**Hand-over after the data-centre visit: vertical metered rack PDU**

The customer fits out server cabinets and has no shelf space left for power. They want a 0U power strip that stands at the rear post, shares one feed among the servers and shows the total load. We expect to sell 20,000 a year.

**Power**
- Feed: 230 V, 16 A continuous, from a blue IEC 60309 socket (2P+E, 6 h) up to 2.5 m from the cabinet's top. A 16 A breaker protects it upstream.
- At least 16 C13 and 2 C19 outlets to IEC 60320. The servers fill the cabinet from top to bottom and have short leads.
- A fault in the electronics must not cut the rack's power.

**Fit**
- At most 60 mm wide, 65 mm deep and 1,650 mm long over everything but the cord.
- At most 4 kg without the cord, as one person hangs it.
- Some cabinets have two keyholes, 1,244.6 mm apart, in 1.5 to 2 mm sheet. They take a 12 mm head and a 6.5 mm neck.
- Other cabinets have M6 holes in the post. Their places differ between makes, up and down and to either side.

**Monitoring**
- Total load readable at the strip and over Ethernet.
- Connections for a climate sensor, for neighbouring strips and for a USB stick.
- The display and network unit must be replaceable with the strip still on its post.

**Use**
- Plugs hold against 10 N and come out below 60 N.
- Outlets take a 100 N push; the cord's entry takes a 100 N pull.
- Dry room, air up to 45 °C, no fan. IP20.
- At most 0.1 ohm from the plug's earth pin to any exposed metal of the case and to the outlets' earth contacts.

## Design

**What governs the design**

The strip passes 230 × 16 = 3,680 W. The mechanical cases are a 60 N pull at an end outlet, a 100 N push on the C13 outlet nearest mid-length and a 100 N pull on the cord. Twenty-one outlets make 63 poles, so joining them simply matters more than any single part.

**1. Two banks with the controller between them**

Each bank has nine C13 outlets. The upper bank adds one C19 and the lower bank two, which gives 18 and 3. One bank of all 21 would put every outlet within 584 mm between centres, and servers at the far end of the cabinet would need long leads. From the top down come the cord, meter board, upper bank, supply board, controller and lower bank.

**2. Straight rods instead of a wiring harness**

- A chained harness needs a terminal at each of 63 poles and a wire between each pair of neighbours. Six copper rods replace it, three to a bank.
- The C13 outlets lie with their long side across the strip. Their poles then stand at -7, 0 and +7 mm, and a straight rod reaches each. Turned upright, live and neutral would lie on one line and couldn't have a straight rod each.
- C19 line pins are 13 mm apart, not 14. Their contacts stay on the 7 mm rod pitch, 0.5 mm off the pin's middle. A 6 mm leaf still covers 5.5 mm of a 6 mm pin.
- A 2.5 mm rod has 4.9 mm², so 16 A gives 3.3 A/mm².
- The closest tails of different poles are 3 mm apart.

**3. Outlets in two mouldings**

A shell carries the flange, the recess and a pedestal for each contact. A separate boss drops over the contacts and is welded in ultrasonically. One moulding couldn't both enclose the contacts and let them in. Both are PBT-GF30 V0.

The shell snaps into the sheet with two barbed tongues. The C19 boss's weld is about 90 mm round and 1.5 mm deep, so a 60 N pull gives 60/135 = 0.4 MPa.

**4. Spring contacts that set the plug's grip**

The contacts are forks of 0.8 mm phosphor bronze, tinned. In a C13 their knees stand 1.48 mm apart, and a 2 mm pin spreads each by 0.26 mm. The wider leaves of a C19 would press with 19 N at that gap and hold a plug with up to 51 N, so their knees stand 1.58 mm apart and spread by 0.21 mm. I estimate 15 N a leaf in both. With six leaves and friction of 0.17 to 0.45, a plug lets go at 15 to 41 N.

**5. A steel channel, open behind**

- The body is folded from 1 mm steel, 52 mm wide, 45 mm deep and 1,400 mm long. A closed tube would hide the 72 solder joints and both mains boards. Here they go in from behind, and the 32 mm boards pass between lips 34 mm apart.
- The M25 gland's locknut needs the depth: it is 37 mm over its corners, between end-plate flanges 41.6 mm apart.
- The two side walls alone have 2 × 45³/12 = 15,200 mm⁴. A 100 N push at the middle of a 1,460 mm span bends them about 2 mm, before web, lips and cover help.
- A flat 1.2 mm cover closes the back with 16 countersunk M3 screws.

**6. Two ways onto the post**

- Headed buttons 1,244.6 mm apart fit the keyholes. Their 3 mm spacers stand past the 2 mm lugs.
- For M6 holes, each end has a lug with three slots, 33 × 8 mm. The buttons unscrew when the lugs are used.
- With 60 N on one lug and its M6 screw 41 mm from the M4 screws, the 36 × 2 mm section left beside the countersinks sees 60 × 41/24 = 103 MPa. DC01 yields from 140 MPa. A screw in an outer slot also twists the lug; that case is to be tested.

**7. Metering that switches nothing**

There are no relays. The live core passes through a current transformer, and a voltage transformer isolates the other measurement. A fused supply board feeds the logic with 24 V. Mains cores behind the controller run in a second sleeve, and so does the meter's ribbon past the mains.

**8. A controller that comes out forwards**

The 44 × 165 mm fascia hooks in below and takes one M3 screw above. It carries the display, two keys, four RJ45 jacks (network, sensor and two links) and a USB socket. The keys work 5 N switches with 0.3 mm of travel, so a brushing lead shouldn't press them.

A fixed guard of 1.5 mm polycarbonate stays behind when the controller comes out. It lies between the opening and the sleeved mains cores, with a rib beside them that reaches back to the cover. Its top wall shuts off the supply board.

**9. Earth to each metal part of the case**

The cord's earth has its own nut on a stud in the body. Wires from a second nut serve the cover, the top plate and the earth rods. The bottom plate is earthed by its welds.

**Making 20,000 a year**

- Body and cover: turret punched, the body then folded at one bend radius; powder coated with threads and earth points masked. Their sheared edges are brushed to R0.3 at the bench.
- End plates, lugs and contacts: progressive dies.
- Shells and fascia: injection moulds with slides, 0.5° draft or more on the deep walls.
- Bosses, keys and guard: two-plate moulds, so no undercuts.
- Rods: cut from drawn copper and tinned.
- Buttons: cold headed, thread rolled and zinc plated.
- Liners: die-cut polycarbonate film. Boards: etched, placed and soldered.
- Bought: the approved plug, 3 m of H07RN-F 3G2.5 cord, gland, display, jacks, switches, sleeves, splices, clinch nuts, weld bushes and screws.

**Order of assembly**

1. Stand three contacts in each shell and weld in its boss.
2. Clinch the nuts and studs, weld the bottom plate and bushes into the body, and coat.
3. Stick in the meter's sleeved ribbon and snap in the outlets from the front.
4. Fit the liners, meter board and supply board from behind.
5. Crimp wires to the rods, press the rods into the contacts and solder. Lay the guard on its posts and screw it down under the mains sleeve's clips.
6. Lead the cord through the top plate's gland, connect its cores and the earths, then fit the plate.
7. Screw on the cover, then lugs and buttons.
8. Plug in, hook in and screw down the controller. Wire the plug.
9. Test earth, insulation and every outlet; calibrate the meter.

**Check against the brief**

- **Feed and cord reach:** met, with the standard plug and a 3 m cord, if the strip's top is within 0.4 m of the cabinet's: 3 m less 2.5 m to the socket and 0.1 m for the ends. The uncut mains cores called for below will take about 0.1 m more of the cord, which leaves 0.3 m. The buyer has still to say how high the keyholes sit. The strip has no breaker of its own and relies on the one upstream.
- **16 A continuous:** to be tested, for the temperature rise of cores, contacts, terminals and splices, once the meter board's tracks no longer carry the load. The rods carry 3.3 A/mm².
- **Outlets:** met in number, with 18 C13 and 3 C19. About 550 mm lie between the banks' nearest outlets, and the top 200 mm of the strip has none, so the reach of short leads is to be tested in a full cabinet.
- **Size:** met, 52 of 60 mm wide and 1,472 of 1,650 mm long over the lugs. Depth is 58.9 of 65 mm from earth screw to button heads.
- **Mass:** met, 3.3 of 4 kg without the cord.
- **Keyholes:** met for pitch (28 × 44.45 = 1,244.6 mm) and sheet (a 2.3 mm neck for at most 2 mm), missed for the pull on the cord. An upward pull above the strip's weight, about 32 N, can lift it off, so a cord that may be pulled calls for the lugs. Keyhole cabinets may lack M6 holes, so a releasable catch must hold the strip down against 100 − 32 = 68 N; its form has to be worked out.
- **M6 holes:** missed. Sideways, a hole must lie within 1 mm of a slot's middle. Up and down, the lugs reach two holes about 1,410 to 1,460 mm apart; whether every make has such a pair is to be asked of the buyer. At the top, the gland blocks the middle slot from the front, and beside it only a slim key, about 4 mm thick, reaches the outer slots. Each lug needs a second plate, slotted crosswise and reaching past the gland; its bending has to be worked out.
- **Electronics fault:** missed. Processor, network and the supply behind its fuse can't switch the load, but the 16 A does cross the meter board's terminals and tracks, and a burnt joint there would cut the rack. The cord's live and neutral must instead run uncut to the rods, with only fused taps to the board, and keep clear of its 80 °C regulator, as their rubber is rated for 60 °C. Their route and the place of the taps' fuses have to be worked out.
- **Monitoring:** met in hardware; the software is to be tested. The display and the network give the total load; the other jacks and the USB socket serve the sensor, the neighbouring strips and the stick.
- **Controller replaced in place:** met, with one screw and a ribbon. Few will shut down a rack for that, and a bare opening would expose sleeved mains cores and the supply board, which begins 22 mm above it. The guard covers both and leaves gaps of at most 8.8 mm at its sides, too narrow for a 12 mm finger. Its lower end is open, but lies 120 mm below the opening, and the finger probe is 80 mm long. Until the finger probe has been tried there, the strip should be unplugged first.
- **Plug grip, 10 to 60 N:** to be tested. With a C13's knee gap, I would expect a C19 to reach 60 N at the edge of the tolerances, with no margin. Its knees stand 0.1 mm further apart, which takes off 0.05/0.26 × 51 = 10 N and leaves 50 N. At the loose edge about 12 N remain. The price is less contact pressure, 15 N a leaf instead of 19, which the test at 16 A has to bear out. Leaf stress may reach 510 of 550 MPa at the edge of the tolerances with a pin off centre. That is too close for an estimate, so the stress, and the grip that the leaves lose in the heat over the years, have to be worked out before release.
- **100 N push and 100 N cord pull:** to be tested on outlet flanges, gland and top plate, as is a 60 N pull on the outlets' tongues.
- **45 °C without a fan:** to be tested. About 5 W over 0.27 m² at 8 W/m²K warms the case 2 to 3 K. The meter's regulator is the hot spot, at an estimated 80 °C in a 45 °C room.
- **IP20:** to be tested with the finger probe. The contacts end 5.5 mm behind the outlet's face.
- **Earth, 0.1 ohm:** to be tested. Cord, cores and rods add up to about 0.03 ohm before joints. The lugs have no earth wire and rely on their screws, whose seats must be masked from the coating too.
- **Volume:** the processes suit 20,000 a year. Brushing the long edges by hand is the slow step and isn't costed; its time per strip must be worked out, and a machine found if it is too long.

**Why this strip can't hang in a live rack yet**

The model that follows lacks the catch for keyholes, the lugs' second plates and the uncut mains cores. All three hold up its release: the strip must fit both kinds of cabinet and keep the rack powered.

design.py (build123d, millimetres) builds the pieces and their assembly, and ends with product, the parts list, where each made piece names the folder of its shop programs. Its other words: bodies: what moves as one, the first standing still; joins: how the copies of a body hold; joints: a tree, each at 0 in the pose drawn; stops: copies that meet at the end of a range; cables: drawn only; order: each copy with the way it comes from, and how far; show: about six seconds of the product at work; stands: false if it is held, hung or bolted down; mounted: what a wall, door or bench holds; slack: loose by nature, but captive; yearly: how many are made in a year; spec: the ratings, loads, sizes and flows of such a product; tools: tool points with their payload. Part 1 of 2:

FILE: design.py
"""Vertical 0U rack power strip, 230 V 16 A: 18 C13 and 3 C19 outlets wired straight to the bus, metered at the inlet.

Pieces of the strip are drawn with X across, Y up the strip and Z out of its front face.
Pieces of the plug are drawn along Z from the mouth of its shroud, with the key toward -Y.
"""
from math import cos, radians, sin
from types import SimpleNamespace as Sizes

from build123d import *


# Housing
WIDTH, DEPTH, HEIGHT, SHEET = 52, 45, 1400, 1
LIP, PLATE = 9, 1.2  # rear lips; sheet of the cover and end plates
BACK, COVER_WIDTH = DEPTH + PLATE, WIDTH - SHEET
EDGE_BREAK = 0.3  # the sheared edges of body and cover are brushed round before coating
COVER_SCREWS = [(x, HEIGHT / 2 + 220 * n) for x in (-20.5, 20.5) for n in range(-3, 4)]
END_WIDTH, FRONT_FLANGE, REAR_FLANGE, STUD_FLANGE = 49.2, (47.6, 12), (33, 18), 30  # the top plate's rear flange is longer, for its earth stud
FRONT_SCREW_X, FRONT_SCREW_IN = 19, 7
LUG_WIDTH, LUG_REACH, LUG_LAP, LUG_SHEET, LUG_CORNER = 51, 36, 22, 2, 4
LUG_SLOT, LUG_SLOT_PITCH = (33, 8), 18.5
LUG_SCREW_X, LUG_SCREW_IN, LUG_HOLE = 9, 11, 4.5
LUG_SCREWS = [(x, y) for x in (-LUG_SCREW_X, LUG_SCREW_X) for y in (LUG_SCREW_IN, HEIGHT - LUG_SCREW_IN)]
END_SCREWS = [(0, y) for y in (LUG_SCREW_IN, HEIGHT - LUG_SCREW_IN)]  # they hold the end plates with the lugs off
RACK_UNIT = 44.45
HANGERS = [(0, HEIGHT / 2 + side * 14 * RACK_UNIT) for side in (-1, 1)]  # rack keyholes 28 U apart
HANGER_HEAD, HANGER_NECK, HANGER_THREAD, HANGER_SOCKET = (12, 2.5), (6.5, 2.3), (4, 8), 3  # the neck takes a rack's sheet of 1.5 to 2
HANGER_SPACER = (4.3, 20, LUG_SHEET + 1)  # a wide shoulder that stands past the lugs
EARTH_SCREW, EARTH_WASHER = (17.5, HEIGHT - 19), (5.3, 15, 1.2)
CLINCH = {4: (5.4, 7.9), 5: (6.4, 8.7)}  # hole and body of the clinch nuts
STUD, STUD_Y, STUD_DEPTH, COVER_STUD, TOP_STUD_IN = (4, 15), HEIGHT - 26, 20, (10, HEIGHT - 40), 24  # earth studs in wall, cover and top plate
TAG, STUD_NUT = 0.8, (7, 3.2)  # thickness of their washers and tags; their nuts
GLAND_THREAD, GLAND_HOLE, GLAND_DEPTH, GLAND_HEIGHT, CORD = 25, 25.4, 23, 26, 12
LOCKNUT = (32, 6)
COLLAR = {(2.5, PLATE): 1, (3, SHEET): 1.1, (3, PLATE): 1.2}  # height of tapped collars by thread and sheet
SINK = {2.5: (4.4, 3), 3: (5.4, 3.7), 4: (7.5, 5.1)}  # head and hole of the undercut flat-head screws

# Outlets, IEC 60320: C13 and C19 bosses in the recesses that take C14 and C20 plugs
C13 = Sizes(name="C13", flange=(35, 27.5), moat=(29.5, 21.5), boss=(23, 15.8), deep=18, bevel=4.8, corner=1.5,
            pins=(14, 4), slot=(2.4, 4.6), leaf=4.5, knees=1.25, turn=0, inside=0, cores=[(0, -5.4, 5.4, 2.6), (-5.3, 5.3, 2.6, 2.6), (5.3, 5.3, 2.6, 2.6)])
C19 = Sizes(name="C19", flange=(40, 32), moat=(34, 26), boss=(28, 20), deep=20, bevel=0, corner=3.5,
            pins=(13, 8), slot=(6.4, 2.4), leaf=6, knees=1.35, turn=90, inside=1, cores=[(9.6, 4.3, 5, 7.4), (-8.6, 4.3, 6.8, 7.4)])
PROUD, WALL, DRAFT = 2, 1.5, 0.5
BOSS_LENGTH, BOSS_FACE, CHAMBER = 25, 2, 19.8  # the contacts end 5.5 behind the face
FLOOR, PEDESTAL = BOSS_LENGTH - PROUD, 2  # the boss's walls reach down between the contacts' pedestals, for creepage
SHEAR_BITE, SHEAR_DEPTH = 0.15, 1.5  # the well's foot is tighter than the boss all round, and melts as the boss is welded in
LATCH, LATCH_GAP, BARB, CUT_PLAY = (5, 14.4), 1.4, 0.8, 0.5  # gap and play leave room for the powder coat
C13_COUNT, C13_PITCH, C19_STEP, C19_PITCH = 9, 28.5, 31.5, 34
UPPER, LOWER = Sizes(y=1183.5, c19=1), Sizes(y=372.5, c19=2)

# Contacts and bus rods
STRIP, STRIP_BEND, FORK, FORK_ROOT = 0.8, 1.6, 5.6, 8.3
LEAF_BEND, KNEE, FLARE = 9.3, 15.8, (1.7, 30)  # a 2 mm pin spreads each rounded knee by 0.26 in a C13 and 0.21 in a C19, at 15 N in both
FORK_PLAY = 0.3  # a side: the cheeks open with the leaves, clear of their chamber
STAGGER, RELIEF = 3.5, 1  # one cheek of a C13 fork begins higher, so that the tail's neck is wider than the spine
POLE_PITCH, ROD, TAIL, TAIL_WIDTH = 7, 2.5, 12.5, 5.2  # 3 mm stay between a tail and another pole
EYE_DOWN, EYE_HOLE, EYE_THROAT, EYE_MOUTH = 9.5, 2.6, 2.4, 3.8  # a rod is pressed through the throat, then soldered
ROD_Z, ROD_OVER = PEDESTAL - FLOOR - EYE_DOWN, 24  # a rod's depth, and its end beyond the last outlet
SPLICE = (ROD, 6.4, 26)

# Meter and supply boards, on bushes welded to the front wall
BOARD, BOARD_HOLE, WIRE_HOLE = 1.6, 3.2, 3
CARD, CARD_HOLE_Y, STANDOFF, STANDOFF_D = (32, 124), 57.5, 6, 5
WELD_FLANGE, LINER, LINER_HOLE = (6.5, 0.8), (33, 130, 0.5), 7.5
METER_Y, SUPPLY_Y = 1282, 815
STANDOFFS = [(0, y + side * CARD_HOLE_Y) for y in (METER_Y, SUPPLY_Y) for side in (-1, 1)]

# Where wires and ribbons meet the boards, each in its board's own X and Y
TERMINAL, METER_OUT, METER_COIL, METER_HEADER = (4.76, 45), (9, 33), (-3, -18, 12), (10, -51)
FUSE_Y, FUSE_PEG, HUB = 32.5, 2.7, [(10, -40), (-10, -40)]
CONTROL_HEADER, DISPLAY_SOCKET = (-14, 36), (0, 47.5)

# Sleeves are the second insulation between mains and logic: one round the cores between the banks, one round the meter's ribbon
MAINS_SLEEVE = Sizes(bore=8, d=9.2, ends=(440, 850), clips=(460, 555, 743), x=10)
RIBBON_SLEEVE = Sizes(bore=4, d=5, ends=(800, 1215), clips=(820, 1000, 1180), z=-12)
CLIP, CLIP_WIDTH, CLIP_REACH, CLIP_POST = 1, 9, 11, 30
MAINS_SLEEVE.z, RIBBON_SLEEVE.x = -SHEET - CLIP_POST - WALL - CLIP - MAINS_SLEEVE.d / 2, SHEET + CLIP + (RIBBON_SLEEVE.d - WIDTH) / 2
CLIP_POSTS = [(MAINS_SLEEVE.x - CLIP_REACH, y) for y in MAINS_SLEEVE.clips]
GUARD, GUARD_REACH = (-10, 16.5, 453, 750), (28.5, 13)  # left, right, bottom, top; reach toward the front wall and the cover

# Controller
PANEL_Y, PANEL, PANEL_CORNER = 649.5, (44, 165), 4
PANEL_SCREW_Y, PIPE_X, PIPE_D = 77, 12, 3
KEY_Y, KEY_D, KEY_PROUD, KEY_TRAVEL, KEY_PLAY = 56, 9.5, 1, 0.3, 0.3
ROUND_KEY, OVAL_KEY = Sizes(x=-10, long=0), Sizes(x=10.5, long=5)
SCREEN_Y, SCREEN, DISPLAY = 24.5, (31, 41), (34.6, 47.8, 2.2)
USB_Y, USB, RESET_X, RESET_HOLE = -10.5, (13.1, 5.7, 15), -13, 2
RESET_TUBE = (4.4, 12)  # it leads a pin to the switch
SOCKET_PLAY = 0.6
JACK, JACKS = (15.5, 16.5, 16), [(x, y, turn) for y, turn in ((-27.5, 0), (-46.5, 180)) for x in (-10, 10)]
JACK_PEGS, PEG_HOLE, USB_LEGS = [(-5.7, 1.8), (5.7, 1.8)], 3.45, [(-6.6, -1.3, 90), (6.6, -1.3, 90), (0, 2.9, 0)]
JACK_TABS, TAB_HOLE = [(side * JACK[0] / 2, -2) for side in (-1, 1)], 1.5  # of the shield
PANEL_WINDOW, WINDOW_TAB = (41, -76.2, 81.5), (12, 72.5)  # width, bottom, top; the screw's tab
SKIRT, HOOK = (40.6, -76, 70, 5), (16, 2, 2.8)  # width, bottom, top, depth
POST_D, POST_LENGTH, POSTS = 6, 14, [(x, y) for x in (-14.5, 14.5) for y in (-62, -3.5, 66)]
CONTROL_BOARD, CONTROL_NOTCH, CONTROL_CORNER = (40, -68, 79), (14, 69.5), 1
SWITCH, PLUNGER = (6, 6, 3.5), (3.5, 14)
PAD, PAD_ROOM = (5, 1.5), 1  # foam between key and plunger takes up the tolerances

# Plug, IEC 60309 16 A 2P+E 6 h: one bought unit, drawn without its terminals, threads and cord clamp
PLUG_AT, PLUG_TURN = (-94, GLAND_DEPTH, 1242), -17
SHROUD_R, SHROUD_BORE, SHROUD_DEPTH, JOINT_Z = 21.75, 19, 37, 37.5
PIN_CIRCLE, PIN_ANGLES, LINE_PIN, EARTH_PIN = 17.5, (-90, 150, 30), Sizes(d=5, tip=1), Sizes(d=7, tip=0)  # earth, live, neutral; earth makes first
PIN_COLLAR, PIN_TOP, PIN_BORE, PIN_NOSE = (9, 3), 58, (3.2, 9), 1.2
CARRIER_Z, GRIP_WALL = 44, 2.8
FLANGE_R, FLANGE_Z, BELLY_Z, NECK, COLLAR_R, NUT_Z, NUT_TOP = 25.5, 41.2, 64, (15, 97), 18, 107.5, 134
PLUG_KEY, PLUG_LUG = (6, 14), (3, 4, 1.8)

BOTTOM, TOP = (Align.CENTER, Align.CENTER, Align.MIN), (Align.CENTER, Align.CENTER, Align.MAX)


def level(z):
    return Plane.XY.offset(z)


def outlets(bank):
    """Kind and height of a bank's outlets, measured from the first."""
    last = -(C13_COUNT - 1) * C13_PITCH
    return [(C13, -n * C13_PITCH) for n in range(C13_COUNT)] + [(C19, last - C19_STEP - n * C19_PITCH) for n in range(bank.c19)]


OUTLETS = [(kind, bank.y + y) for bank in (UPPER, LOWER) for kind, y in outlets(bank)]


def cut_out(kind):
    return [size + 2 * WALL + CUT_PLAY for size in kind.moat]


def poles(kind):
    """Neutral, earth and live contact in their outlet."""
    up = kind.pins[1] / 2
    return [Pos(n * POLE_PITCH, -up if n else up) * Rot(0, 0, kind.turn + (0 if n else 180)) for n in (-1, 0, 1)]


def spine(kind):
    """From a pin's middle to the back of its contact."""
    return kind.leaf / 2 + 0.25 + STRIP_BEND + STRIP


def tail_places(kind):
    """Tails lie across the bus rod: one leaves the spine of a C13 contact, and one each cheek of a C19 contact, for its 16 A."""
    return [Pos(0, spine(kind) - STRIP / 2)] if kind is C13 else [Pos(side * (FORK - STRIP) / 2, 0) * Rot(0, 0, 90) for side in (-1, 1)]


def tails(kind):
    return [tuple((pole * place).position)[:2] for pole in poles(kind) for place in tail_places(kind)]


def leaf_line(kind):
    """Middle line of a leaf, as (x, z)."""
    cheek, knee = (FORK - STRIP) / 2, (kind.knees + STRIP) / 2
    return [(cheek, 0), (cheek, LEAF_BEND), (knee, KNEE), (knee + FLARE[0] * sin(radians(FLARE[1])), KNEE + FLARE[0] * cos(radians(FLARE[1])))]


def tail_outline(kind):
    half, flat = TAIL_WIDTH / 2, FORK / 2 - STRIP - STRIP_BEND
    neck = [(half, STAGGER - RELIEF), (flat, STAGGER - RELIEF), (flat, 0), (-flat, 0), (-flat, -RELIEF), (-half, -RELIEF)]
    return [(-half, -TAIL), (half, -TAIL), *(neck if kind is C13 else [(half, 0), (-half, 0)])]


def eye_mouth():
    half = [(EYE_MOUTH / 2, -TAIL), (EYE_THROAT / 2, -EYE_DOWN - ROD / 2), (EYE_THROAT / 2, -EYE_DOWN)]
    return half + [(-x, z) for x, z in half[::-1]]


def chambers(kind, grow=0):
    """Each takes a contact and its pin's whole width."""
    back, front = spine(kind) + 0.2, max(kind.slot) / 2 + POLE_PITCH - kind.pins[0] / 2 + 0.2
    with BuildSketch() as rooms:
        with Locations(*[pole * Pos(0, (back - front) / 2) for pole in poles(kind)]):
            Rectangle(FORK + 2 * FORK_PLAY + 2 * grow, back + front + 2 * grow)
        if kind.inside:
            fillet(rooms.vertices(), kind.inside + grow)
    return rooms.sketch


def bent(points, radius, thickness):
    """Section of a sheet along a middle line."""
    with BuildSketch() as section:
        with BuildLine():
            FilletPolyline(*points, radius=radius + thickness / 2)
        trace(line_width=thickness)
    return section.sketch


def add_collars(places, thread, sheet):
    with Locations(*places):
        Cylinder((thread + sheet) / 2, COLLAR[thread, sheet], align=BOTTOM)
        Cylinder(thread / 2, 2.4 * sheet, mode=Mode.SUBTRACT)


def make_body():
    x, lip, rear = (WIDTH - SHEET) / 2, WIDTH / 2 - LIP, SHEET / 2 - DEPTH
    section = bent([(-lip, rear), (-x, rear), (-x, -SHEET / 2), (x, -SHEET / 2), (x, rear), (lip, rear)], SHEET, SHEET)
    with BuildPart() as body:
        with BuildSketch(Plane.XZ):
            add(section)
        extrude(amount=HEIGHT, dir=(0, 1, 0))
        sheared = body.faces().filter_by(Axis.Y) + body.faces().filter_by(Axis.X).sort_by(SortBy.AREA)[:2]  # both ends, and the lips' edges
        fillet(sheared.edges(), EDGE_BREAK)
        with BuildSketch():
            with Locations((0, PANEL_Y + sum(PANEL_WINDOW[1:]) / 2)):
                Rectangle(PANEL_WINDOW[0], PANEL_WINDOW[2] - PANEL_WINDOW[1])
            with Locations((0, PANEL_Y + WINDOW_TAB[1])):
                Rectangle(WINDOW_TAB[0], 20, align=(Align.CENTER, Align.MIN), mode=Mode.SUBTRACT)
            for kind, y in OUTLETS:
                with Locations((0, y)):
                    RectangleRounded(*cut_out(kind), 0.5)
            with Locations(EARTH_SCREW):
                Circle(CLINCH[5][0] / 2)
        extrude(amount=-SHEET, mode=Mode.SUBTRACT)
        with Locations(*[(side * FRONT_SCREW_X, HEIGHT - FRONT_SCREW_IN) for side in (-1, 1)]):
            CounterSinkHole(SINK[2.5][1] / 2, SINK[2.5][0] / 2, 2 * SHEET, 90)
        with Locations(Pos(-x, STUD_Y, -STUD_DEPTH) * Rot(0, 90, 0)):
            Hole(STUD[0] / 2, SHEET)
        add_collars([Pos(*at, SHEET - DEPTH) for at in COVER_SCREWS], 3, SHEET)
        add_collars([Pos(0, PANEL_Y + PANEL_SCREW_Y, -SHEET) * Rot(180, 0, 0)], 3, SHEET)
    return body.part


def make_cover():
    """Its inner face lies at z = 0."""
    with BuildPart() as cover:
        with BuildSketch():
            Rectangle(COVER_WIDTH, HEIGHT, align=(Align.CENTER, Align.MIN))
        extrude(amount=-PLATE)
        fillet(cover.edges(), EDGE_BREAK)
        for places, size in ((LUG_SCREWS, LUG_HOLE), (HANGERS, CLINCH[4][0]), ([COVER_STUD], STUD[0])):
            with Locations(*places):
                Hole(size / 2)
        with Locations(*[Pos(*at, -PLATE) * Rot(180, 0, 0) for at in COVER_SCREWS + END_SCREWS]):
            CounterSinkHole(SINK[3][1] / 2, SINK[3][0] / 2, 2 * PLATE, 90)
    return cover.part


def rear_flange(top):
    return STUD_FLANGE if top else REAR_FLANGE[1]


def make_end_plate(top):
    """Its outer face lies at y = 0, and its flanges point to -y."""
    front, rear, middle = -SHEET - PLATE / 2, PLATE / 2 - DEPTH, -PLATE / 2
    section = bent([(-FRONT_FLANGE[1], front), (middle, front), (middle, rear), (-rear_flange(top), rear)], PLATE, PLATE)
    with BuildPart() as plate:
        with BuildSketch(Plane.YZ):
            add(section)
        extrude(amount=END_WIDTH / 2, both=True)
        with BuildSketch(Plane.XZ):
            Polygon(*end_outline(-SHEET, -DEPTH), align=None)
        extrude(amount=rear_flange(top), mode=Mode.INTERSECT)
        with Locations(*[(side * LUG_SCREW_X, -LUG_SCREW_IN, -DEPTH) for side in (-1, 1)]):
            Hole(CLINCH[4][0] / 2, 2 * PLATE)
        add_collars([Pos(0, -LUG_SCREW_IN, PLATE - DEPTH)], 3, PLATE)
        if top:
            with Locations((0, -TOP_STUD_IN, -DEPTH)):
                Hole(STUD[0] / 2, 2 * PLATE)
            add_collars([Pos(side * FRONT_SCREW_X, -FRONT_SCREW_IN, -SHEET - PLATE) * Rot(180, 0, 0) for side in (-1, 1)], 2.5, PLATE)
            with Locations(Pos(0, 0, -GLAND_DEPTH) * Rot(90, 0, 0)):
                Hole(GLAND_HOLE / 2, 2 * PLATE)
    return plate.part


def end_outline(front, rear):
    """The end plate steps in before each bend, to clear the body's corners and lips."""
    first, last = -SHEET - 2.5 * PLATE, 2.5 * PLATE - DEPTH
    half = [(FRONT_FLANGE[0] / 2, front), (FRONT_FLANGE[0] / 2, first), (END_WIDTH / 2, first), (END_WIDTH / 2, last), (REAR_FLANGE[0] / 2, last), (REAR_FLANGE[0] / 2, rear)]
    return half[::-1] + [(-x, z) for x, z in half]


def make_lug():
    with BuildPart() as lug:
        with BuildSketch():
            with Locations((0, (LUG_REACH - LUG_LAP) / 2)):
                RectangleRounded(LUG_WIDTH, LUG_REACH + LUG_LAP, LUG_CORNER)
            with Locations(*[(n * LUG_SLOT_PITCH, LUG_SLOT[0] / 2) for n in (-1, 0, 1)]):
                SlotOverall(*LUG_SLOT, rotation=90, mode=Mode.SUBTRACT)
        extrude(amount=LUG_SHEET)
        with Locations(*[Pos(side * LUG_SCREW_X, -LUG_SCREW_IN) * Rot(180, 0, 0) for side in (-1, 1)]):
            CounterSinkHole(SINK[4][1] / 2, SINK[4][0] / 2, 2 * LUG_SHEET, 90)
    return lug.part


def make_hanger():
    top = HANGER_NECK[1] + HANGER_HEAD[1]
    with BuildPart() as hanger:
        Cylinder(HANGER_THREAD[0] / 2, HANGER_THREAD[1], align=TOP)
        Cylinder(HANGER_NECK[0] / 2, HANGER_NECK[1], align=BOTTOM)
        with Locations((0, 0, top)):
            Cylinder(HANGER_HEAD[0] / 2, HANGER_HEAD[1], align=TOP)
        chamfer(hanger.edges().group_by(Axis.Z)[-1], 0.5)
        with BuildSketch(level(top)):
            RegularPolygon(HANGER_SOCKET / 2, 6, major_radius=False)
        extrude(amount=-HANGER_HEAD[1], mode=Mode.SUBTRACT)
    return hanger.part


def outlet_face(kind, size, grow=0):
    """Outline of a boss or its recess; a C13 is bevelled on the earth's side."""
    with BuildSketch() as face:
        Rectangle(size[0] + 2 * grow, size[1] + 2 * grow)
        if kind.bevel:
            chamfer(face.vertices().group_by(Axis.Y)[-1], kind.bevel + 0.3 * (size[0] + 2 * grow - kind.boss[0]))
        fillet(face.vertices(), kind.corner + grow)
    return face.sketch


def moat(kind):
    return extrude(level(PROUD) * outlet_face(kind, kind.moat), -kind.deep, taper=DRAFT)

def make_outlet(kind):
    shell, recess, side, step = outlet_face(kind, kind.moat, WALL), moat(kind), kind.moat[0] / 2 + WALL, PROUD - kind.deep
    well, seat, pedestals = outlet_face(kind, kind.boss, WALL), outlet_face(kind, kind.boss, 0.05), chambers(kind, -0.1)
    shear = outlet_face(kind, kind.boss, -SHEAR_BITE)
    with BuildPart() as outlet:
        with BuildSketch():
            RectangleRounded(*kind.flange, 2)
        extrude(amount=PROUD)
        fillet(outlet.edges().group_by(Axis.Z)[-1], 0.6)
        extrude(shell, step - WALL, taper=DRAFT)
        extrude(level(step) * well, -FLOOR - WALL - step, taper=DRAFT)  # a well for the boss's foot
        add(recess, mode=Mode.SUBTRACT)
        extrude(level(step) * seat, SHEAR_DEPTH - FLOOR - step, taper=DRAFT, mode=Mode.SUBTRACT)
        extrude(level(step) * shear, -FLOOR - step, taper=DRAFT, mode=Mode.SUBTRACT)
        extrude(level(-FLOOR) * pedestals, PEDESTAL, taper=DRAFT)
        with BuildSketch(level(PEDESTAL - FLOOR)):  # slots for the tails
            with Locations(*tails(kind)):
                Rectangle(TAIL_WIDTH + 0.8, STRIP + 0.4)
        extrude(amount=-PEDESTAL - WALL, mode=Mode.SUBTRACT)
        for wall in (Plane.YZ, Plane.YZ.rotated((0, 0, 180))):  # a barbed tongue in each side wall snaps behind the sheet
            with BuildSketch(wall.offset(side - 2 * WALL)):
                Rectangle(LATCH[0] + 2 * LATCH_GAP, LATCH[1] + LATCH_GAP, align=(Align.CENTER, Align.MAX))
                with Locations((0, -LATCH_GAP)):
                    Rectangle(*LATCH, align=(Align.CENTER, Align.MAX), mode=Mode.SUBTRACT)
            extrude(amount=3 * WALL, mode=Mode.SUBTRACT)
        with BuildSketch(Plane.XZ):
            Polygon((side - 0.5, -LATCH_GAP), (side - 0.5, -8), (side + BARB, -2), (side + BARB, -LATCH_GAP), align=None)
            mirror(about=Plane.YZ)
        extrude(amount=LATCH[0] / 2, both=True)
    return outlet.part


def make_boss(kind):
    """It stands in the outlet's well at z = 0 and shuts the contacts in."""
    foot, rooms = BOSS_LENGTH - kind.deep, chambers(kind)
    face = level(foot) * outlet_face(kind, kind.boss)
    with BuildPart() as boss:
        extrude(face, kind.deep, taper=DRAFT)
        extrude(face, -foot, taper=DRAFT)
        chamfer(boss.edges().group_by(Axis.Z)[-1], 0.5)
        extrude(rooms, CHAMBER, taper=DRAFT, mode=Mode.SUBTRACT)
        with BuildSketch():  # cores between the chambers
            for x, y, *size in kind.cores:
                with Locations((x, y)):
                    Rectangle(*size)
        extrude(amount=BOSS_LENGTH - BOSS_FACE, taper=DRAFT, mode=Mode.SUBTRACT)
        if kind.inside:  # inside corners are rounded by half the wall
            fillet(boss.edges(Select.LAST).filter_by_position(Axis.Z, foot, BOSS_LENGTH), kind.inside)
        with BuildSketch(level(CHAMBER)):
            with Locations(*[(n * kind.pins[0] / 2, kind.pins[1] / (-2 if n else 2)) for n in (-1, 0, 1)]):
                Rectangle(*kind.slot)
        extrude(amount=BOSS_LENGTH - CHAMBER, mode=Mode.SUBTRACT)
    return boss.part

def make_contact(kind):
    """It stands on its pedestal at z = 0, with the pin along its axis."""
    cheek, back = (FORK - STRIP) / 2, spine(kind) - STRIP / 2
    root = bent([(-cheek, -kind.leaf / 2), (-cheek, back), (cheek, back), (cheek, -kind.leaf / 2)], STRIP_BEND, STRIP)
    leaf = bent(leaf_line(kind), STRIP_BEND, STRIP)
    with BuildPart() as contact:
        extrude(root, FORK_ROOT, dir=(0, 0, 1))
        with BuildSketch(Plane.XZ):
            add(leaf)
            mirror(about=Plane.YZ)
        extrude(amount=kind.leaf / 2, both=True)
        if kind is C13:
            with Locations((FORK / 2 - STRIP - STRIP_BEND, 0)):
                Box(FORK, 2 * FORK, STAGGER, align=(Align.MIN, Align.CENTER, Align.MIN), mode=Mode.SUBTRACT)
        with BuildSketch(*[Plane(place * Plane.XZ.location) for place in tail_places(kind)]):
            Polygon(*tail_outline(kind), align=None)
            Polygon(*eye_mouth(), align=None, mode=Mode.SUBTRACT)
            with Locations((0, -EYE_DOWN)):
                Circle(EYE_HOLE / 2, mode=Mode.SUBTRACT)
        extrude(amount=STRIP / 2, both=True)
    return contact.part


def rod_length(bank):
    return 2 * ROD_OVER - outlets(bank)[-1][1]


def make_rod(bank):
    with BuildPart() as rod:
        Cylinder(ROD / 2, rod_length(bank), align=TOP)
    return rod.part


def make_card(holes, size):
    """The meter board, with holes for two wires, or the supply board, with one for its fuse holder."""
    with BuildPart() as card:
        Box(*CARD, BOARD, align=BOTTOM)
        with GridLocations(0, 2 * CARD_HOLE_Y, 1, 2):
            Hole(BOARD_HOLE / 2)
        with Locations(*holes):
            Hole(size / 2)
    return card.part


def make_liner():
    with BuildPart() as liner:
        Box(*LINER, align=BOTTOM)
        with GridLocations(0, 2 * CARD_HOLE_Y, 1, 2):
            Hole(LINER_HOLE / 2)
    return liner.part


def make_guard():
    """It lies on the clip posts at z = 0, and parts the controller's opening from the mains."""
    left, right, bottom, top = GUARD
    sheet, rib = (Pos(left, bottom) * Rectangle(width, top - bottom, align=Align.MIN) for width in (right - left, WALL))
    wall, end = (Pos(-right, top) * Rectangle(width, WALL, align=(Align.MIN, Align.MAX)) for width in (2 * right, right + left + WALL))
    with BuildPart() as guard:
        extrude(sheet, -WALL)
        extrude(wall, -WALL)
        extrude(wall, GUARD_REACH[0], taper=DRAFT)  # below the supply board
        extrude(level(-WALL) * rib, WALL - GUARD_REACH[1], taper=DRAFT)  # beside the mains sleeve
        extrude(level(-WALL) * end, WALL - GUARD_REACH[1], taper=DRAFT)
        with Locations(*CLIP_POSTS):
            Hole(BOARD_HOLE / 2)
    return guard.part


def control_outline():
    half = [(CONTROL_BOARD[0] / 2, CONTROL_BOARD[1]), (CONTROL_BOARD[0] / 2, CONTROL_BOARD[2]), (CONTROL_NOTCH[0] / 2, CONTROL_BOARD[2]), (CONTROL_NOTCH[0] / 2, CONTROL_NOTCH[1])]
    return half + [(-x, y) for x, y in half[::-1]]


def make_control_board():
    with BuildPart() as board:
        with BuildSketch() as outline:
            Polygon(*control_outline(), align=None)
            fillet(outline.vertices(), CONTROL_CORNER)
            with Locations(*POSTS):
                Circle(BOARD_HOLE / 2, mode=Mode.SUBTRACT)
            for places, size in ((JACK_PEGS, PEG_HOLE), (JACK_TABS, TAB_HOLE)):
                with Locations(*[Pos(x, y) * Rot(0, 0, turn) for x, y, turn in JACKS]), Locations(*places):
                    Circle(size / 2, mode=Mode.SUBTRACT)
            with Locations(*[Pos(x, USB_Y + y) * Rot(0, 0, turn) for x, y, turn in USB_LEGS]):
                SlotOverall(2.3, 1.3, mode=Mode.SUBTRACT)
        extrude(amount=BOARD)
    return board.part


def key_face(key, grow=0):
    with BuildSketch() as face:
        SlotOverall(KEY_D + key.long + 2 * grow, KEY_D + 2 * grow) if key.long else Circle(KEY_D / 2 + grow)
    return face.sketch


def make_fascia():
    holes = [Pos(key.x, KEY_Y) * key_face(key, KEY_PLAY / 2) for key in (ROUND_KEY, OVAL_KEY)]
    width, bottom, top, depth = SKIRT
    with BuildPart() as fascia:
        with BuildSketch():
            RectangleRounded(*PANEL, PANEL_CORNER)
        extrude(amount=PROUD)
        fillet(fascia.edges().group_by(Axis.Z)[-1], 1)
        with BuildSketch():  # skirt
            with Locations((0, bottom)):
                Rectangle(width, top - bottom, align=(Align.CENTER, Align.MIN))
            with Locations((0, bottom + WALL)):
                Rectangle(width - 2 * WALL, top - bottom, align=(Align.CENTER, Align.MIN), mode=Mode.SUBTRACT)
        extrude(amount=-depth, taper=1)
        with BuildSketch(Plane.YZ):  # the hook drops behind the window's lower edge
            Polygon((bottom + 1, -LATCH_GAP), (bottom - HOOK[1] + 0.5, -LATCH_GAP), (bottom - HOOK[1], -1.7), (bottom - HOOK[1], -HOOK[2]), (bottom + 1, -HOOK[2]), align=None)
        extrude(amount=HOOK[0] / 2, both=True)
        with BuildSketch():  # ribs that place the display
            with Locations(*[(0, SCREEN_Y + side * (DISPLAY[1] / 2 + 0.7)) for side in (-1, 1)]):
                Rectangle(8, 1)
        extrude(amount=-2)
        with BuildSketch():  # posts for the board
            with Locations(*POSTS):
                Circle(POST_D / 2)
                Circle(2.1 / 2, mode=Mode.SUBTRACT)
        extrude(amount=-POST_LENGTH, taper=DRAFT)
        with BuildSketch():
            with Locations((RESET_X, USB_Y)):
                Circle(RESET_TUBE[0] / 2)
                Circle(RESET_HOLE / 2 - 0.1, mode=Mode.SUBTRACT)
        extrude(amount=-RESET_TUBE[1], taper=DRAFT)
        with BuildSketch():
            add(holes)
            with Locations((0, SCREEN_Y)):
                RectangleRounded(*SCREEN, 0.5)
            with Locations((0, USB_Y)):
                RectangleRounded(USB[0] + SOCKET_PLAY, USB[1] + SOCKET_PLAY, 0.5)
            with Locations(*[at[:2] for at in JACKS]):
                Rectangle(JACK[0] + SOCKET_PLAY, JACK[1] + SOCKET_PLAY)
            with Locations((RESET_X, USB_Y)):
                Circle(RESET_HOLE / 2)
            with Locations((-PIPE_X, PANEL_SCREW_Y), (PIPE_X, PANEL_SCREW_Y)):
                Circle(PIPE_D / 2)
        extrude(amount=PROUD, mode=Mode.SUBTRACT)
        with Locations((0, PANEL_SCREW_Y, PROUD)):
            CounterSinkHole(3.2 / 2, SINK[3][0] / 2, 2 * PROUD, 90)
    return fascia.part


def make_key(key):
    face, hollow = key_face(key), key_face(key, -WALL)
    with BuildPart() as cap:
        extrude(face, PROUD + KEY_PROUD)
        fillet(cap.edges().group_by(Axis.Z)[-1], 0.8)
        with BuildSketch():
            RectangleRounded(KEY_D + key.long + 0.6, KEY_D + 2.5, 2)
        extrude(amount=-1)
        extrude(level(-1) * hollow, PLUNGER[1] - POST_LENGTH + PAD_ROOM + 1, mode=Mode.SUBTRACT)
    return cap.part


# Bought parts
def make_pin(pin):
    """Its collar lies shut in the carrier, and takes push and pull."""
    with BuildPart() as part:
        with Locations((0, 0, pin.tip)):
            Cylinder(pin.d / 2, PIN_TOP - pin.tip, align=BOTTOM)
        fillet(part.edges().sort_by(Axis.Z)[0], PIN_NOSE)
        with Locations((0, 0, (SHROUD_DEPTH + CARRIER_Z) / 2)):
            Cylinder(PIN_COLLAR[0] / 2, PIN_COLLAR[1])
        with Locations((0, 0, PIN_TOP)):
            Hole(PIN_BORE[0] / 2, PIN_BORE[1])
    return part.part


def plug_pins():
    return [Rot(0, 0, angle) * Pos(PIN_CIRCLE / 2, 0) * make_pin(pin) for angle, pin in zip(PIN_ANGLES, (EARTH_PIN, LINE_PIN, LINE_PIN))]


def make_shroud():
    spigot, lug, pins = SHROUD_R - GRIP_WALL, SHROUD_R + PLUG_LUG[2], plug_pins()
    with BuildPart() as shroud:
        with BuildSketch(Plane.XZ):
            Polygon((SHROUD_BORE + 0.35, 0), (SHROUD_R - 0.35, 0), (SHROUD_R, JOINT_Z), (spigot, JOINT_Z), (spigot, CARRIER_Z), (0, CARRIER_Z),
                    (0, SHROUD_DEPTH), (SHROUD_BORE - 1, SHROUD_DEPTH), (SHROUD_BORE, SHROUD_DEPTH - 1), align=None)
        revolve(axis=Axis.Z)
        with BuildSketch():  # the half-round key, and a lug in line with it; both run in the socket's keyway
            with Locations((0, -SHROUD_R)):
                Circle(PLUG_KEY[0] / 2)
                Rectangle(PLUG_KEY[0], 1, align=(Align.CENTER, Align.MIN))
            Circle(SHROUD_R - 1, mode=Mode.SUBTRACT)
        extrude(amount=PLUG_KEY[1])
        with BuildSketch(Plane.YZ):
            Polygon((1 - SHROUD_R, JOINT_Z - PLUG_LUG[1]), (1 - SHROUD_R, JOINT_Z), (-lug, JOINT_Z), (-lug, JOINT_Z - 2.5), align=None)
        extrude(amount=PLUG_LUG[0] / 2, both=True)
        add(pins, mode=Mode.SUBTRACT)
    return shroud.part


def make_grip():
    belly = lambda wall: [(SHROUD_R - wall, BELLY_Z), (20 - wall, 81), (16.2 - wall, 92), (NECK[0] - wall, NECK[1])]
    with BuildPart() as grip:
        with BuildSketch(Plane.XZ):
            with BuildLine():
                Polyline(belly(GRIP_WALL)[0], (SHROUD_R - GRIP_WALL, JOINT_Z), (FLANGE_R, JOINT_Z), (FLANGE_R, FLANGE_Z - 0.5), (SHROUD_R, FLANGE_Z), belly(0)[0])
                Spline(*belly(0), tangents=[(0, 1), (0, 1)])
                TangentArc(NECK, (COLLAR_R, NUT_Z - 2.5), tangent=(0, 1))
                Polyline((COLLAR_R, NUT_Z - 2.5), (COLLAR_R, NUT_Z), (CORD / 2, NUT_Z), (CORD / 2, NECK[1]), belly(GRIP_WALL)[-1])
                Spline(*belly(GRIP_WALL), tangents=[(0, 1), (0, 1)])
            make_face()
        revolve(axis=Axis.Z)
        with BuildSketch(Plane.XZ.offset(NECK[0] - 1)):  # boss of the locking screw
            with Locations((0, NECK[1] + 1)):
                SlotOverall(11, 7, rotation=90)
        extrude(amount=3.2, taper=3)
        with Locations(Pos(0, -NECK[0] - 2.2, NECK[1] + 2) * Rot(90, 0, 0)):
            Hole(1.4, 3)
    return grip.part


def make_plug_nut():
    with BuildPart() as nut:
        with BuildSketch(Plane.XZ) as section:
            Polygon((CORD / 2, NUT_Z), (COLLAR_R - 0.2, NUT_Z), (COLLAR_R - 0.3, NUT_Z + 3.5), (16.6, NUT_Z + 3.5), (15.5, NUT_TOP), (CORD / 2, NUT_TOP), align=None)
            fillet(section.vertices().group_by(Axis.Y)[-1].sort_by(Axis.X)[-1], 5)
        revolve(axis=Axis.Z)
        with BuildSketch(level(NUT_Z + 5.5)):  # finger flutes
            with PolarLocations(27.8, 8):
                Circle(12)
        extrude(amount=NUT_TOP - NUT_Z, taper=-2.5, mode=Mode.SUBTRACT)
    return nut.part


def ring(bore, outside, height):
    with BuildPart() as tube:
        Cylinder(outside / 2, height, align=BOTTOM)
        Hole(bore / 2)
    return tube.part


def screw(d, length, head, high=0):
    """Cross-recessed: a pan head, or without a height a countersunk one."""
    with BuildPart() as part:
        Cylinder(d / 2, length, align=TOP)
        if high:
            Cylinder(head / 2, high, align=BOTTOM)
            fillet(part.edges().sort_by(Axis.Z)[-1], high / 2)
        else:
            Cone(d / 2, head / 2, (head - d) / 2, align=TOP)
        with BuildSketch(level(high)):
            Rectangle(0.9 * d, 0.2 * d)
            Rectangle(0.2 * d, 0.9 * d)
        extrude(amount=-0.35 * d, mode=Mode.SUBTRACT)
    return part.part


def hexagon(bore, flats, height):
    with BuildPart() as nut:
        with BuildSketch():
            RegularPolygon(flats / 2, 6, major_radius=False)
            Circle(bore / 2, mode=Mode.SUBTRACT)
        extrude(amount=height)
    return nut.part


def make_gland():
    base, cap = hexagon(CORD, 30, 5), hexagon(CORD, 30, GLAND_HEIGHT - 7)
    with BuildPart() as gland:
        with Locations((0, 0, 7)):
            add(cap)
        with BuildSketch(Plane.XZ) as dome:
            Rectangle(17, GLAND_HEIGHT, align=Align.MIN)
            fillet(dome.vertices().group_by(Axis.Y)[-1].sort_by(Axis.X)[-1], 6)
        revolve(axis=Axis.Z, mode=Mode.INTERSECT)
        add(base)
        Cylinder(GLAND_THREAD / 2, 2 * 9)
        Hole(CORD / 2)
    return gland.part


def make_clinch_nut(d):
    with BuildPart() as nut:
        Cylinder(CLINCH[d][1] / 2, 2, align=BOTTOM)
        Cylinder(CLINCH[d][0] / 2, 0.9, align=TOP)
        Hole(d / 2)
    return nut.part


def make_ring_tag():
    with BuildPart() as tag:
        with BuildSketch():
            Circle(4.2)
            Rectangle(11, 4, align=(Align.MIN, Align.CENTER))
            Circle(4.3 / 2, mode=Mode.SUBTRACT)
        extrude(amount=TAG)
        with BuildSketch(Plane.YZ.offset(9)):
            with Locations((0, 2.3)):
                Circle(2.2)
                Circle(1.2, mode=Mode.SUBTRACT)
        extrude(amount=7)
    return tag.part


def make_jack():
    """RJ45, IEC 60603-7, with the latch toward +y."""
    with BuildPart() as jack:
        Box(*JACK, align=BOTTOM)
        with Locations(*JACK_PEGS):
            Cylinder(3.2 / 2, 3, align=TOP)
        for width, low, high, start, end in ((11.9, -3.4, 3.4, 0, 8.8), (6.3, -3.4, 5.1, 0, 11), (4.06, 5.1, 6.6, 0, 11), (6.3, 5.1, 6.6, 2.4, 11)):
            with Locations((0, (low + high) / 2, JACK[2] - start)):
                Box(width, high - low, end - start, align=TOP, mode=Mode.SUBTRACT)
    return jack.part


def make_usb():
    """USB type A."""
    with BuildPart() as usb:
        Box(*USB, align=BOTTOM)
        with Locations((0, 0, USB[2])):
            Box(12.5, 5.1, 9, align=TOP, mode=Mode.SUBTRACT)
        with Locations((0, 1, 0)):
            Box(11.1, 1.8, USB[2] - 0.5, align=BOTTOM)
    return usb.part


def make_bush(length):
    """Stud-welded at z = 0, with a blind M3 thread."""
    with BuildPart() as bush:
        Cylinder(STANDOFF_D / 2, length, align=BOTTOM)
        Cylinder(WELD_FLANGE[0] / 2, WELD_FLANGE[1], align=BOTTOM)
        with Locations((0, 0, length)):
            Hole(3 / 2, 5)
    return bush.part


def make_sleeve(sleeve):
    return ring(sleeve.bore, sleeve.d, sleeve.ends[1] - sleeve.ends[0])


def make_clip(sleeve, reach=0):
    """A loop along Y on a foot at z = 0, which is screwed down at its reach, or else stuck on."""
    outside = sleeve.d / 2 + CLIP
    with BuildPart() as clip:
        with BuildSketch(Plane.XZ):
            with Locations((reach / 2, 0)):
                Rectangle(reach + CLIP_WIDTH, 2 * CLIP, align=(Align.CENTER, Align.MIN))
            with Locations((0, outside)):
                Circle(outside)
                Circle(sleeve.d / 2, mode=Mode.SUBTRACT)
        extrude(amount=CLIP_WIDTH / 2, both=True)
        if reach:
            with Locations((reach, 0)):
                Hole(BOARD_HOLE / 2)
    return clip.part


def make_pipe():
    with BuildPart() as pipe:
        Cylinder(PIPE_D / 2 - 0.05, POST_LENGTH, align=TOP)
        with Locations((0, 0, -PROUD)):
            Cylinder(PIPE_D / 2 + 0.7, 1, align=TOP)
    return pipe.part


def make_switch():
    with BuildPart() as switch:
        Box(*SWITCH, align=BOTTOM)
        with Locations((0, 0, SWITCH[2])):
            Hole(PLUNGER[0] / 2 + 0.05, SWITCH[2] - 1 + KEY_TRAVEL)
    return switch.part


# Places
STAND = Pos(0, 0, LUG_REACH) * Rot(90, 0, 0)
REAR, UPWARD = Rot(0, 180, 0), Rot(-90, 0, 0)
FACE = STAND * Pos(0, PANEL_Y)
ON_BOARD = FACE * Pos(0, 0, -POST_LENGTH)
ON_WALL = STAND * Pos(-WIDTH / 2, STUD_Y, -STUD_DEPTH) * Rot(0, 90, 0)
METER, SUPPLY = (STAND * Pos(0, y, -SHEET - STANDOFF - BOARD) * REAR for y in (METER_Y, SUPPLY_Y))
GLAND = STAND * Pos(0, HEIGHT, -GLAND_DEPTH) * UPWARD
PLUG = Pos(PLUG_AT) * Rot(0, 0, PLUG_TURN)
PINS = [PLUG * Rot(0, 0, angle) * Pos(PIN_CIRCLE / 2, 0) for angle in PIN_ANGLES]
ON_COVER, ON_TOP = STAND * Pos(*COVER_STUD, -BACK), STAND * Pos(0, HEIGHT - TOP_STUD_IN, -DEPTH)
CORD_EARTH, COVER_EARTH, TOP_EARTH = ON_WALL * Pos(0, 0, SHEET), ON_COVER * Pos(0, 0, PLATE), ON_TOP * Pos(0, 0, PLATE)
BONDS = CORD_EARTH * Pos(0, 0, 2 * TAG + STUD_NUT[1])  # the cord's earth has a nut of its own; the wires to top plate, cover and outlets lie on that nut
TAGS = [place * Pos(0, 0, n * TAG) * Rot(0, 0, turn)
        for place, n, turn in ((CORD_EARTH, 1, -90), (BONDS, 0, -135), (BONDS, 1, -45), (COVER_EARTH, 1, -90), (BONDS, 2, -90), (TOP_EARTH, 1, -90))]
KEYS = (ROUND_KEY, OVAL_KEY)
ROD_X = (-POLE_PITCH, 0, POLE_PITCH)  # neutral, earth, live
INFEED, OUTFEED, LOWER_FEED = UPPER.y + ROD_OVER, UPPER.y + ROD_OVER - rod_length(UPPER), LOWER.y + ROD_OVER  # rod ends that take a wire


def seats(kind, z=0):
    return [STAND * Pos(0, y, z) for each, y in OUTLETS if each is kind]


def rod_ends(y):
    return [STAND * Pos(x, y, ROD_Z) * UPWARD for x in ROD_X]


if __name__ == "__main__":
    outlet, boss, contact = ({kind.name: make(kind) for kind in (C13, C19)} for make in (make_outlet, make_boss, make_contact))
    lug, hanger, liner, pins, jack, switch, tag = make_lug(), make_hanger(), make_liner(), plug_pins(), make_jack(), make_switch(), make_ring_tag()
    case_screw, front_screw, lug_screw, board_screw = screw(3, 6, SINK[3][0]), screw(2.5, 5, SINK[2.5][0]), screw(4, 8, SINK[4][0]), screw(3, 5, 5.6, 2.4)
    tapping_screw, spacer, splice, standoff, post = screw(2.9, 9.5, 5.5, 2.4), ring(*HANGER_SPACER), ring(*SPLICE), make_bush(STANDOFF), make_bush(CLIP_POST)

    mains_clip, ribbon_clip, clip_screw = make_clip(MAINS_SLEEVE, CLIP_REACH), make_clip(RIBBON_SLEEVE), screw(3, 8, 5.6, 2.4)
    plunger, pad, pipe = Cylinder(PLUNGER[0] / 2, PLUNGER[1] - 1, align=TOP), Cylinder(PAD[0] / 2, PAD[1], align=TOP), make_pipe()
    clinch_nut, stud, washer, nut = make_clinch_nut(4), Cylinder(STUD[0] / 2, STUD[1], align=BOTTOM), ring(4.3, 8, TAG), hexagon(STUD[0], *STUD_NUT)
    assembly = Compound(children=[
        STAND * make_body(),  # Body-1
        STAND * Pos(0, 0, -DEPTH) * make_cover(),  # Rear cover-1
        STAND * Pos(0, HEIGHT) * make_end_plate(True),  # Top plate-1
        STAND * Rot(0, 0, 180) * make_end_plate(False),  # Bottom plate-1
        *[STAND * Pos(0, y, -BACK - LUG_SHEET) * Rot(0, 0, turn) * lug for y, turn in ((0, 180), (HEIGHT, 0))],  # Mounting lug
        *[STAND * Pos(*at, -BACK) * REAR * spacer for at in HANGERS],  # Button spacer
        *[STAND * Pos(*at, -BACK - HANGER_SPACER[2]) * REAR * hanger for at in HANGERS],  # Hanging button
        *[STAND * Pos(*at, -BACK) * REAR * case_screw for at in COVER_SCREWS + END_SCREWS],  # Cover screw
        *[STAND * Pos(*at, -BACK - LUG_SHEET) * REAR * lug_screw for at in LUG_SCREWS],  # Lug screw
        *[STAND * Pos(side * FRONT_SCREW_X, HEIGHT - FRONT_SCREW_IN) * front_screw for side in (-1, 1)],  # Front screw
        *[STAND * Pos(*at, z) * clinch_nut for places, z in ((LUG_SCREWS, PLATE - DEPTH), (HANGERS, -DEPTH)) for at in places],  # Mounting nut
        STAND * Pos(*EARTH_SCREW, -SHEET) * REAR * make_clinch_nut(5),  # Clinch nut-1
        STAND * Pos(*EARTH_SCREW) * ring(*EARTH_WASHER),  # Earth washer-1
        STAND * Pos(*EARTH_SCREW, EARTH_WASHER[2]) * screw(5, 8, 9.5, 3.7),  # Earth screw-1
        *[place * stud for place in (ON_WALL, ON_COVER, ON_TOP)],  # Earth stud
        *[place * washer for place in (CORD_EARTH, BONDS * Pos(0, 0, 3 * TAG), COVER_EARTH, TOP_EARTH)],  # Toothed washer
        *[place * tag for place in TAGS],  # Earth tag
        *[place * Pos(0, 0, n * TAG) * nut for place, n in ((CORD_EARTH, 2), (BONDS, 4), (COVER_EARTH, 2), (TOP_EARTH, 2))],  # Earth nut
        GLAND * make_gland(),  # Gland-1
        GLAND * Pos(0, 0, -PLATE - LOCKNUT[1]) * hexagon(GLAND_THREAD, *LOCKNUT),  # Gland locknut-1
        *[seat * outlet["C13"] for seat in seats(C13)],  # C13 outlet
        *[seat * boss["C13"] for seat in seats(C13, -FLOOR)],  # C13 boss
        *[seat * pole * contact["C13"] for seat in seats(C13, PEDESTAL - FLOOR) for pole in poles(C13)],  # C13 contact
        *[seat * outlet["C19"] for seat in seats(C19)],  # C19 outlet
        *[seat * boss["C19"] for seat in seats(C19, -FLOOR)],  # C19 boss
        *[seat * pole * contact["C19"] for seat in seats(C19, PEDESTAL - FLOOR) for pole in poles(C19)],  # C19 contact

        *[place * make_rod(UPPER) for place in rod_ends(INFEED)],  # Upper bus rod
        *[place * make_rod(LOWER) for place in rod_ends(LOWER_FEED)],  # Lower bus rod
        *[place * splice for y in (INFEED, OUTFEED, LOWER_FEED) for place in rod_ends(y - SPLICE[2] / 2)],  # Butt splice
        *[STAND * Pos(*at, -SHEET) * REAR * standoff for at in STANDOFFS],  # Standoff
        *[STAND * Pos(0, y, -SHEET) * REAR * liner for y in (METER_Y, SUPPLY_Y)],  # Liner
        METER * Pos(0, 0, -BOARD) * make_card([METER_OUT, (-METER_OUT[0], METER_OUT[1])], WIRE_HOLE),  # Meter board-1
        SUPPLY * Pos(0, 0, -BOARD) * make_card([(0, FUSE_Y)], FUSE_PEG),  # Supply board-1
        *[STAND * Pos(*at, -SHEET - STANDOFF - BOARD) * REAR * board_screw for at in STANDOFFS],  # Board screw
        STAND * Pos(MAINS_SLEEVE.x, MAINS_SLEEVE.ends[0], MAINS_SLEEVE.z) * UPWARD * make_sleeve(MAINS_SLEEVE),  # Mains sleeve-1
        *[STAND * Pos(*at, -SHEET) * REAR * post for at in CLIP_POSTS],  # Clip post
        STAND * Pos(0, 0, -SHEET - CLIP_POST) * make_guard(),  # Mains guard-1
        *[STAND * Pos(MAINS_SLEEVE.x, y, -SHEET - CLIP_POST - WALL) * REAR * mains_clip for y in MAINS_SLEEVE.clips],  # Mains clip
        *[STAND * Pos(*at, -SHEET - CLIP_POST - WALL - 2 * CLIP) * REAR * clip_screw for at in CLIP_POSTS],  # Clip screw
        STAND * Pos(RIBBON_SLEEVE.x, RIBBON_SLEEVE.ends[0], RIBBON_SLEEVE.z) * UPWARD * make_sleeve(RIBBON_SLEEVE),  # Ribbon sleeve-1
        *[STAND * Pos(SHEET - WIDTH / 2, y, RIBBON_SLEEVE.z) * Rot(0, 90, 0) * ribbon_clip for y in RIBBON_SLEEVE.clips],  # Ribbon clip
        FACE * make_fascia(),  # Fascia-1
        FACE * Pos(0, PANEL_SCREW_Y, PROUD) * case_screw,  # Fascia screw-1
        FACE * Pos(ROUND_KEY.x, KEY_Y) * make_key(ROUND_KEY),  # Round key-1
        FACE * Pos(OVAL_KEY.x, KEY_Y) * make_key(OVAL_KEY),  # Oval key-1
        FACE * Pos(0, SCREEN_Y) * Box(*DISPLAY, align=TOP),  # Display-1
        *[FACE * Pos(side * PIPE_X, PANEL_SCREW_Y, PROUD) * pipe for side in (-1, 1)],  # Light pipe
        ON_BOARD * Pos(0, 0, -BOARD) * make_control_board(),  # Controller board-1
        *[ON_BOARD * Pos(*at, -BOARD) * REAR * tapping_screw for at in POSTS],  # Controller screw
        *[ON_BOARD * Pos(x, y) * Rot(0, 0, turn) * jack for x, y, turn in JACKS],  # RJ45 jack
        ON_BOARD * Pos(0, USB_Y) * make_usb(),  # USB socket-1
        *[ON_BOARD * Pos(key.x, KEY_Y) * switch for key in KEYS],  # Switch
        *[ON_BOARD * Pos(key.x, KEY_Y, PLUNGER[1]) * plunger for key in KEYS],  # Switch plunger
        *[ON_BOARD * Pos(key.x, KEY_Y, PLUNGER[1] + PAD_ROOM) * pad for key in KEYS],  # Key pad
        PLUG * make_shroud(),  # Plug shroud-1
        PLUG * make_grip(),  # Plug grip-1
        PLUG * make_plug_nut(),  # Plug nut-1
        PLUG * pins[0],  # Earth pin-1
        *[PLUG * pin for pin in pins[1:]],  # Line pin
    ])


def at(x, y, z, place=STAND):
    return [round(v, 2) for v in (place * Pos(x, y, z)).position]


def way_of(way, place):
    return at(*way, Location((0, 0, 0), place.orientation))


def via(x, y, z, way=(0, -1, 0), place=STAND, body="frame"):
    return [body, at(x, y, z, place), way_of(way, place)]


def wire(d, colour, *points):
    return {"d": d, "finish": colour + " rubber", "through": points}


def in_splice(x, y, side):
    """A core enters above the rod's end, or leaves below it."""
    return via(x, y + side * SPLICE[2] / 2, ROD_Z)


def in_sleeve(sleeve, dx=0, dz=0):
    return [via(sleeve.x + dx, y, sleeve.z + dz) for y in sleeve.ends[::-1]]


def copies(name, count, first=1):
    return [f"{name}-{n}" for n in range(first, first + count)]


def made(name, material, finish, **more):
    return {name: {"folder": name.lower().replace(" ", "_"), "material": material, "finish": finish, **more}}


def thread(male, d, pitch, start, end):
    return {"male": male, "d": d, "pitch": pitch, "from": [0, 0, start], "to": [0, 0, end]}


def sunk_screw(d, pitch, length):
    return {"bought": f"undercut flat-head screw for thin sheet M{d}x{length}", "material": "steel", "finish": "blackened steel", "threads": [thread(True, d, pitch, (d - SINK[d][0]) / 2, -length)]}


def weld_bush(length):
    return {"bought": f"ISO 13918 IT weld bush M3, {STANDOFF_D} x {length}", "material": "mild steel S235", "finish": PAINT, "threads": [thread(False, 3, 0.5, length, length - 5)]}


def put(names, way=None, travel=30, **more):
    return {"put": [names] if isinstance(names, str) else names, **({"from": way, "travel": travel} if way else {}), **more}


PAINT, BLACK, BLUE, GREEN = "#2d2d2c paint", "#262626 plastic", "#1257d6 plastic", "#6fd65a plastic"
FRONT, BEHIND, ABOVE, BELOW, RIGHT, LEFT = [0, -1, 0], [0, 1, 0], [0, 0, 1], [0, 0, -1], [1, 0, 0], [-1, 0, 0]
UP, DOWN, OUT, IN = (0, 1, 0), (0, -1, 0), (0, 0, 1), (0, 0, -1)
NUMBERS = [sum(each is kind for each, _ in OUTLETS[:n + 1]) for n, (kind, _) in enumerate(OUTLETS)]
UNITS = [Sizes(body=f"{kind.name} outlet-{n}", boss=f"{kind.name} boss-{n}", contacts=copies(f"{kind.name} contact", 3, 3 * n - 2), bank="Upper" if y > PANEL_Y else "Lower") for (kind, y), n in zip(OUTLETS, NUMBERS)]
NUTS = {"Bottom plate-1": ["Mounting nut-1", "Mounting nut-3"], "Top plate-1": ["Mounting nut-2", "Mounting nut-4"], "Rear cover-1": copies("Mounting nut", 2, 5)}
PLUG_PARTS = ["Plug shroud-1", "Plug grip-1", "Plug nut-1", "Earth pin-1", "Line pin-1", "Line pin-2"]
PLUG_UNIT = "IEC 60309 plug 16 A 230 V 2P+E 6 h IP44, type approved, with screw terminals, seal and toothed cord clamp for 8 to 15 mm"
RODS = copies("Upper bus rod", 3) + copies("Lower bus rod", 3)
LIVE, NEUTRAL, EARTH = "brown", "blue", "yellow"
CORD_END, CORD_TOP, CORE, SLEEVED, RIBBON, HEADER, TAG_MOUTH = HEIGHT - 10, HEIGHT + 155, 3.2, 4.4, 3, 9, (16, 0, 2.3)

product = {
    "name": "Vertical metered 0U rack PDU, 230 V 16 A",
    "yearly": 20000,
    "pieces": {
        **made("Body", "steel DC01", PAINT), **made("Rear cover", "steel DC01", PAINT),
        **made("Top plate", "steel DC01", PAINT), **made("Bottom plate", "steel DC01", PAINT), **made("Mounting lug", "steel DC01", PAINT),
        **made("Hanging button", "cold-heading steel C10C", "zinc steel", threads=[thread(True, 4, 0.7, -0.7, -HANGER_THREAD[1])]),
        **made("C13 outlet", "PBT-GF30 V0", BLACK), **made("C19 outlet", "PBT-GF30 V0", BLACK), **made("C13 boss", "PBT-GF30 V0", BLACK), **made("C19 boss", "PBT-GF30 V0", BLACK),
        **made("C13 contact", "phosphor bronze", "tin"), **made("C19 contact", "phosphor bronze", "tin"),
        **made("Upper bus rod", "copper", "tin"), **made("Lower bus rod", "copper", "tin"), **made("Meter board", "FR4", "green"),
        **made("Supply board", "FR4", "green"), **made("Controller board", "FR4", "green"), **made("Liner", "PC V0", BLACK), **made("Mains guard", "PC V0", BLACK),
        **made("Fascia", "PC-ABS V0", "#15151a plastic"), **made("Round key", "ABS V0", GREEN), **made("Oval key", "ABS V0", GREEN),
        "Plug shroud": {"bought": PLUG_UNIT, "material": "PA6 V0", "finish": BLUE}, "Plug grip": {"bought": PLUG_UNIT, "material": "PA6 V0", "finish": BLUE},
        "Plug nut": {"bought": PLUG_UNIT, "material": "PA6 V0", "finish": "#eeeeea plastic"},
        "Earth pin": {"bought": PLUG_UNIT, "material": "brass", "finish": "nickel"}, "Line pin": {"bought": PLUG_UNIT, "material": "brass", "finish": "nickel"},
        "Cover screw": sunk_screw(3, 0.5, 6), "Fascia screw": sunk_screw(3, 0.5, 6), "Front screw": sunk_screw(2.5, 0.45, 5),
        "Lug screw": sunk_screw(4, 0.7, 8), "Board screw": {"bought": "ISO7045 M3x5"}, "Clip screw": {"bought": "ISO7045 M3x8"},
        "Controller screw": {"bought": "TAPPING 2.9x9.5"}, "Standoff": weld_bush(STANDOFF), "Clip post": weld_bush(CLIP_POST),
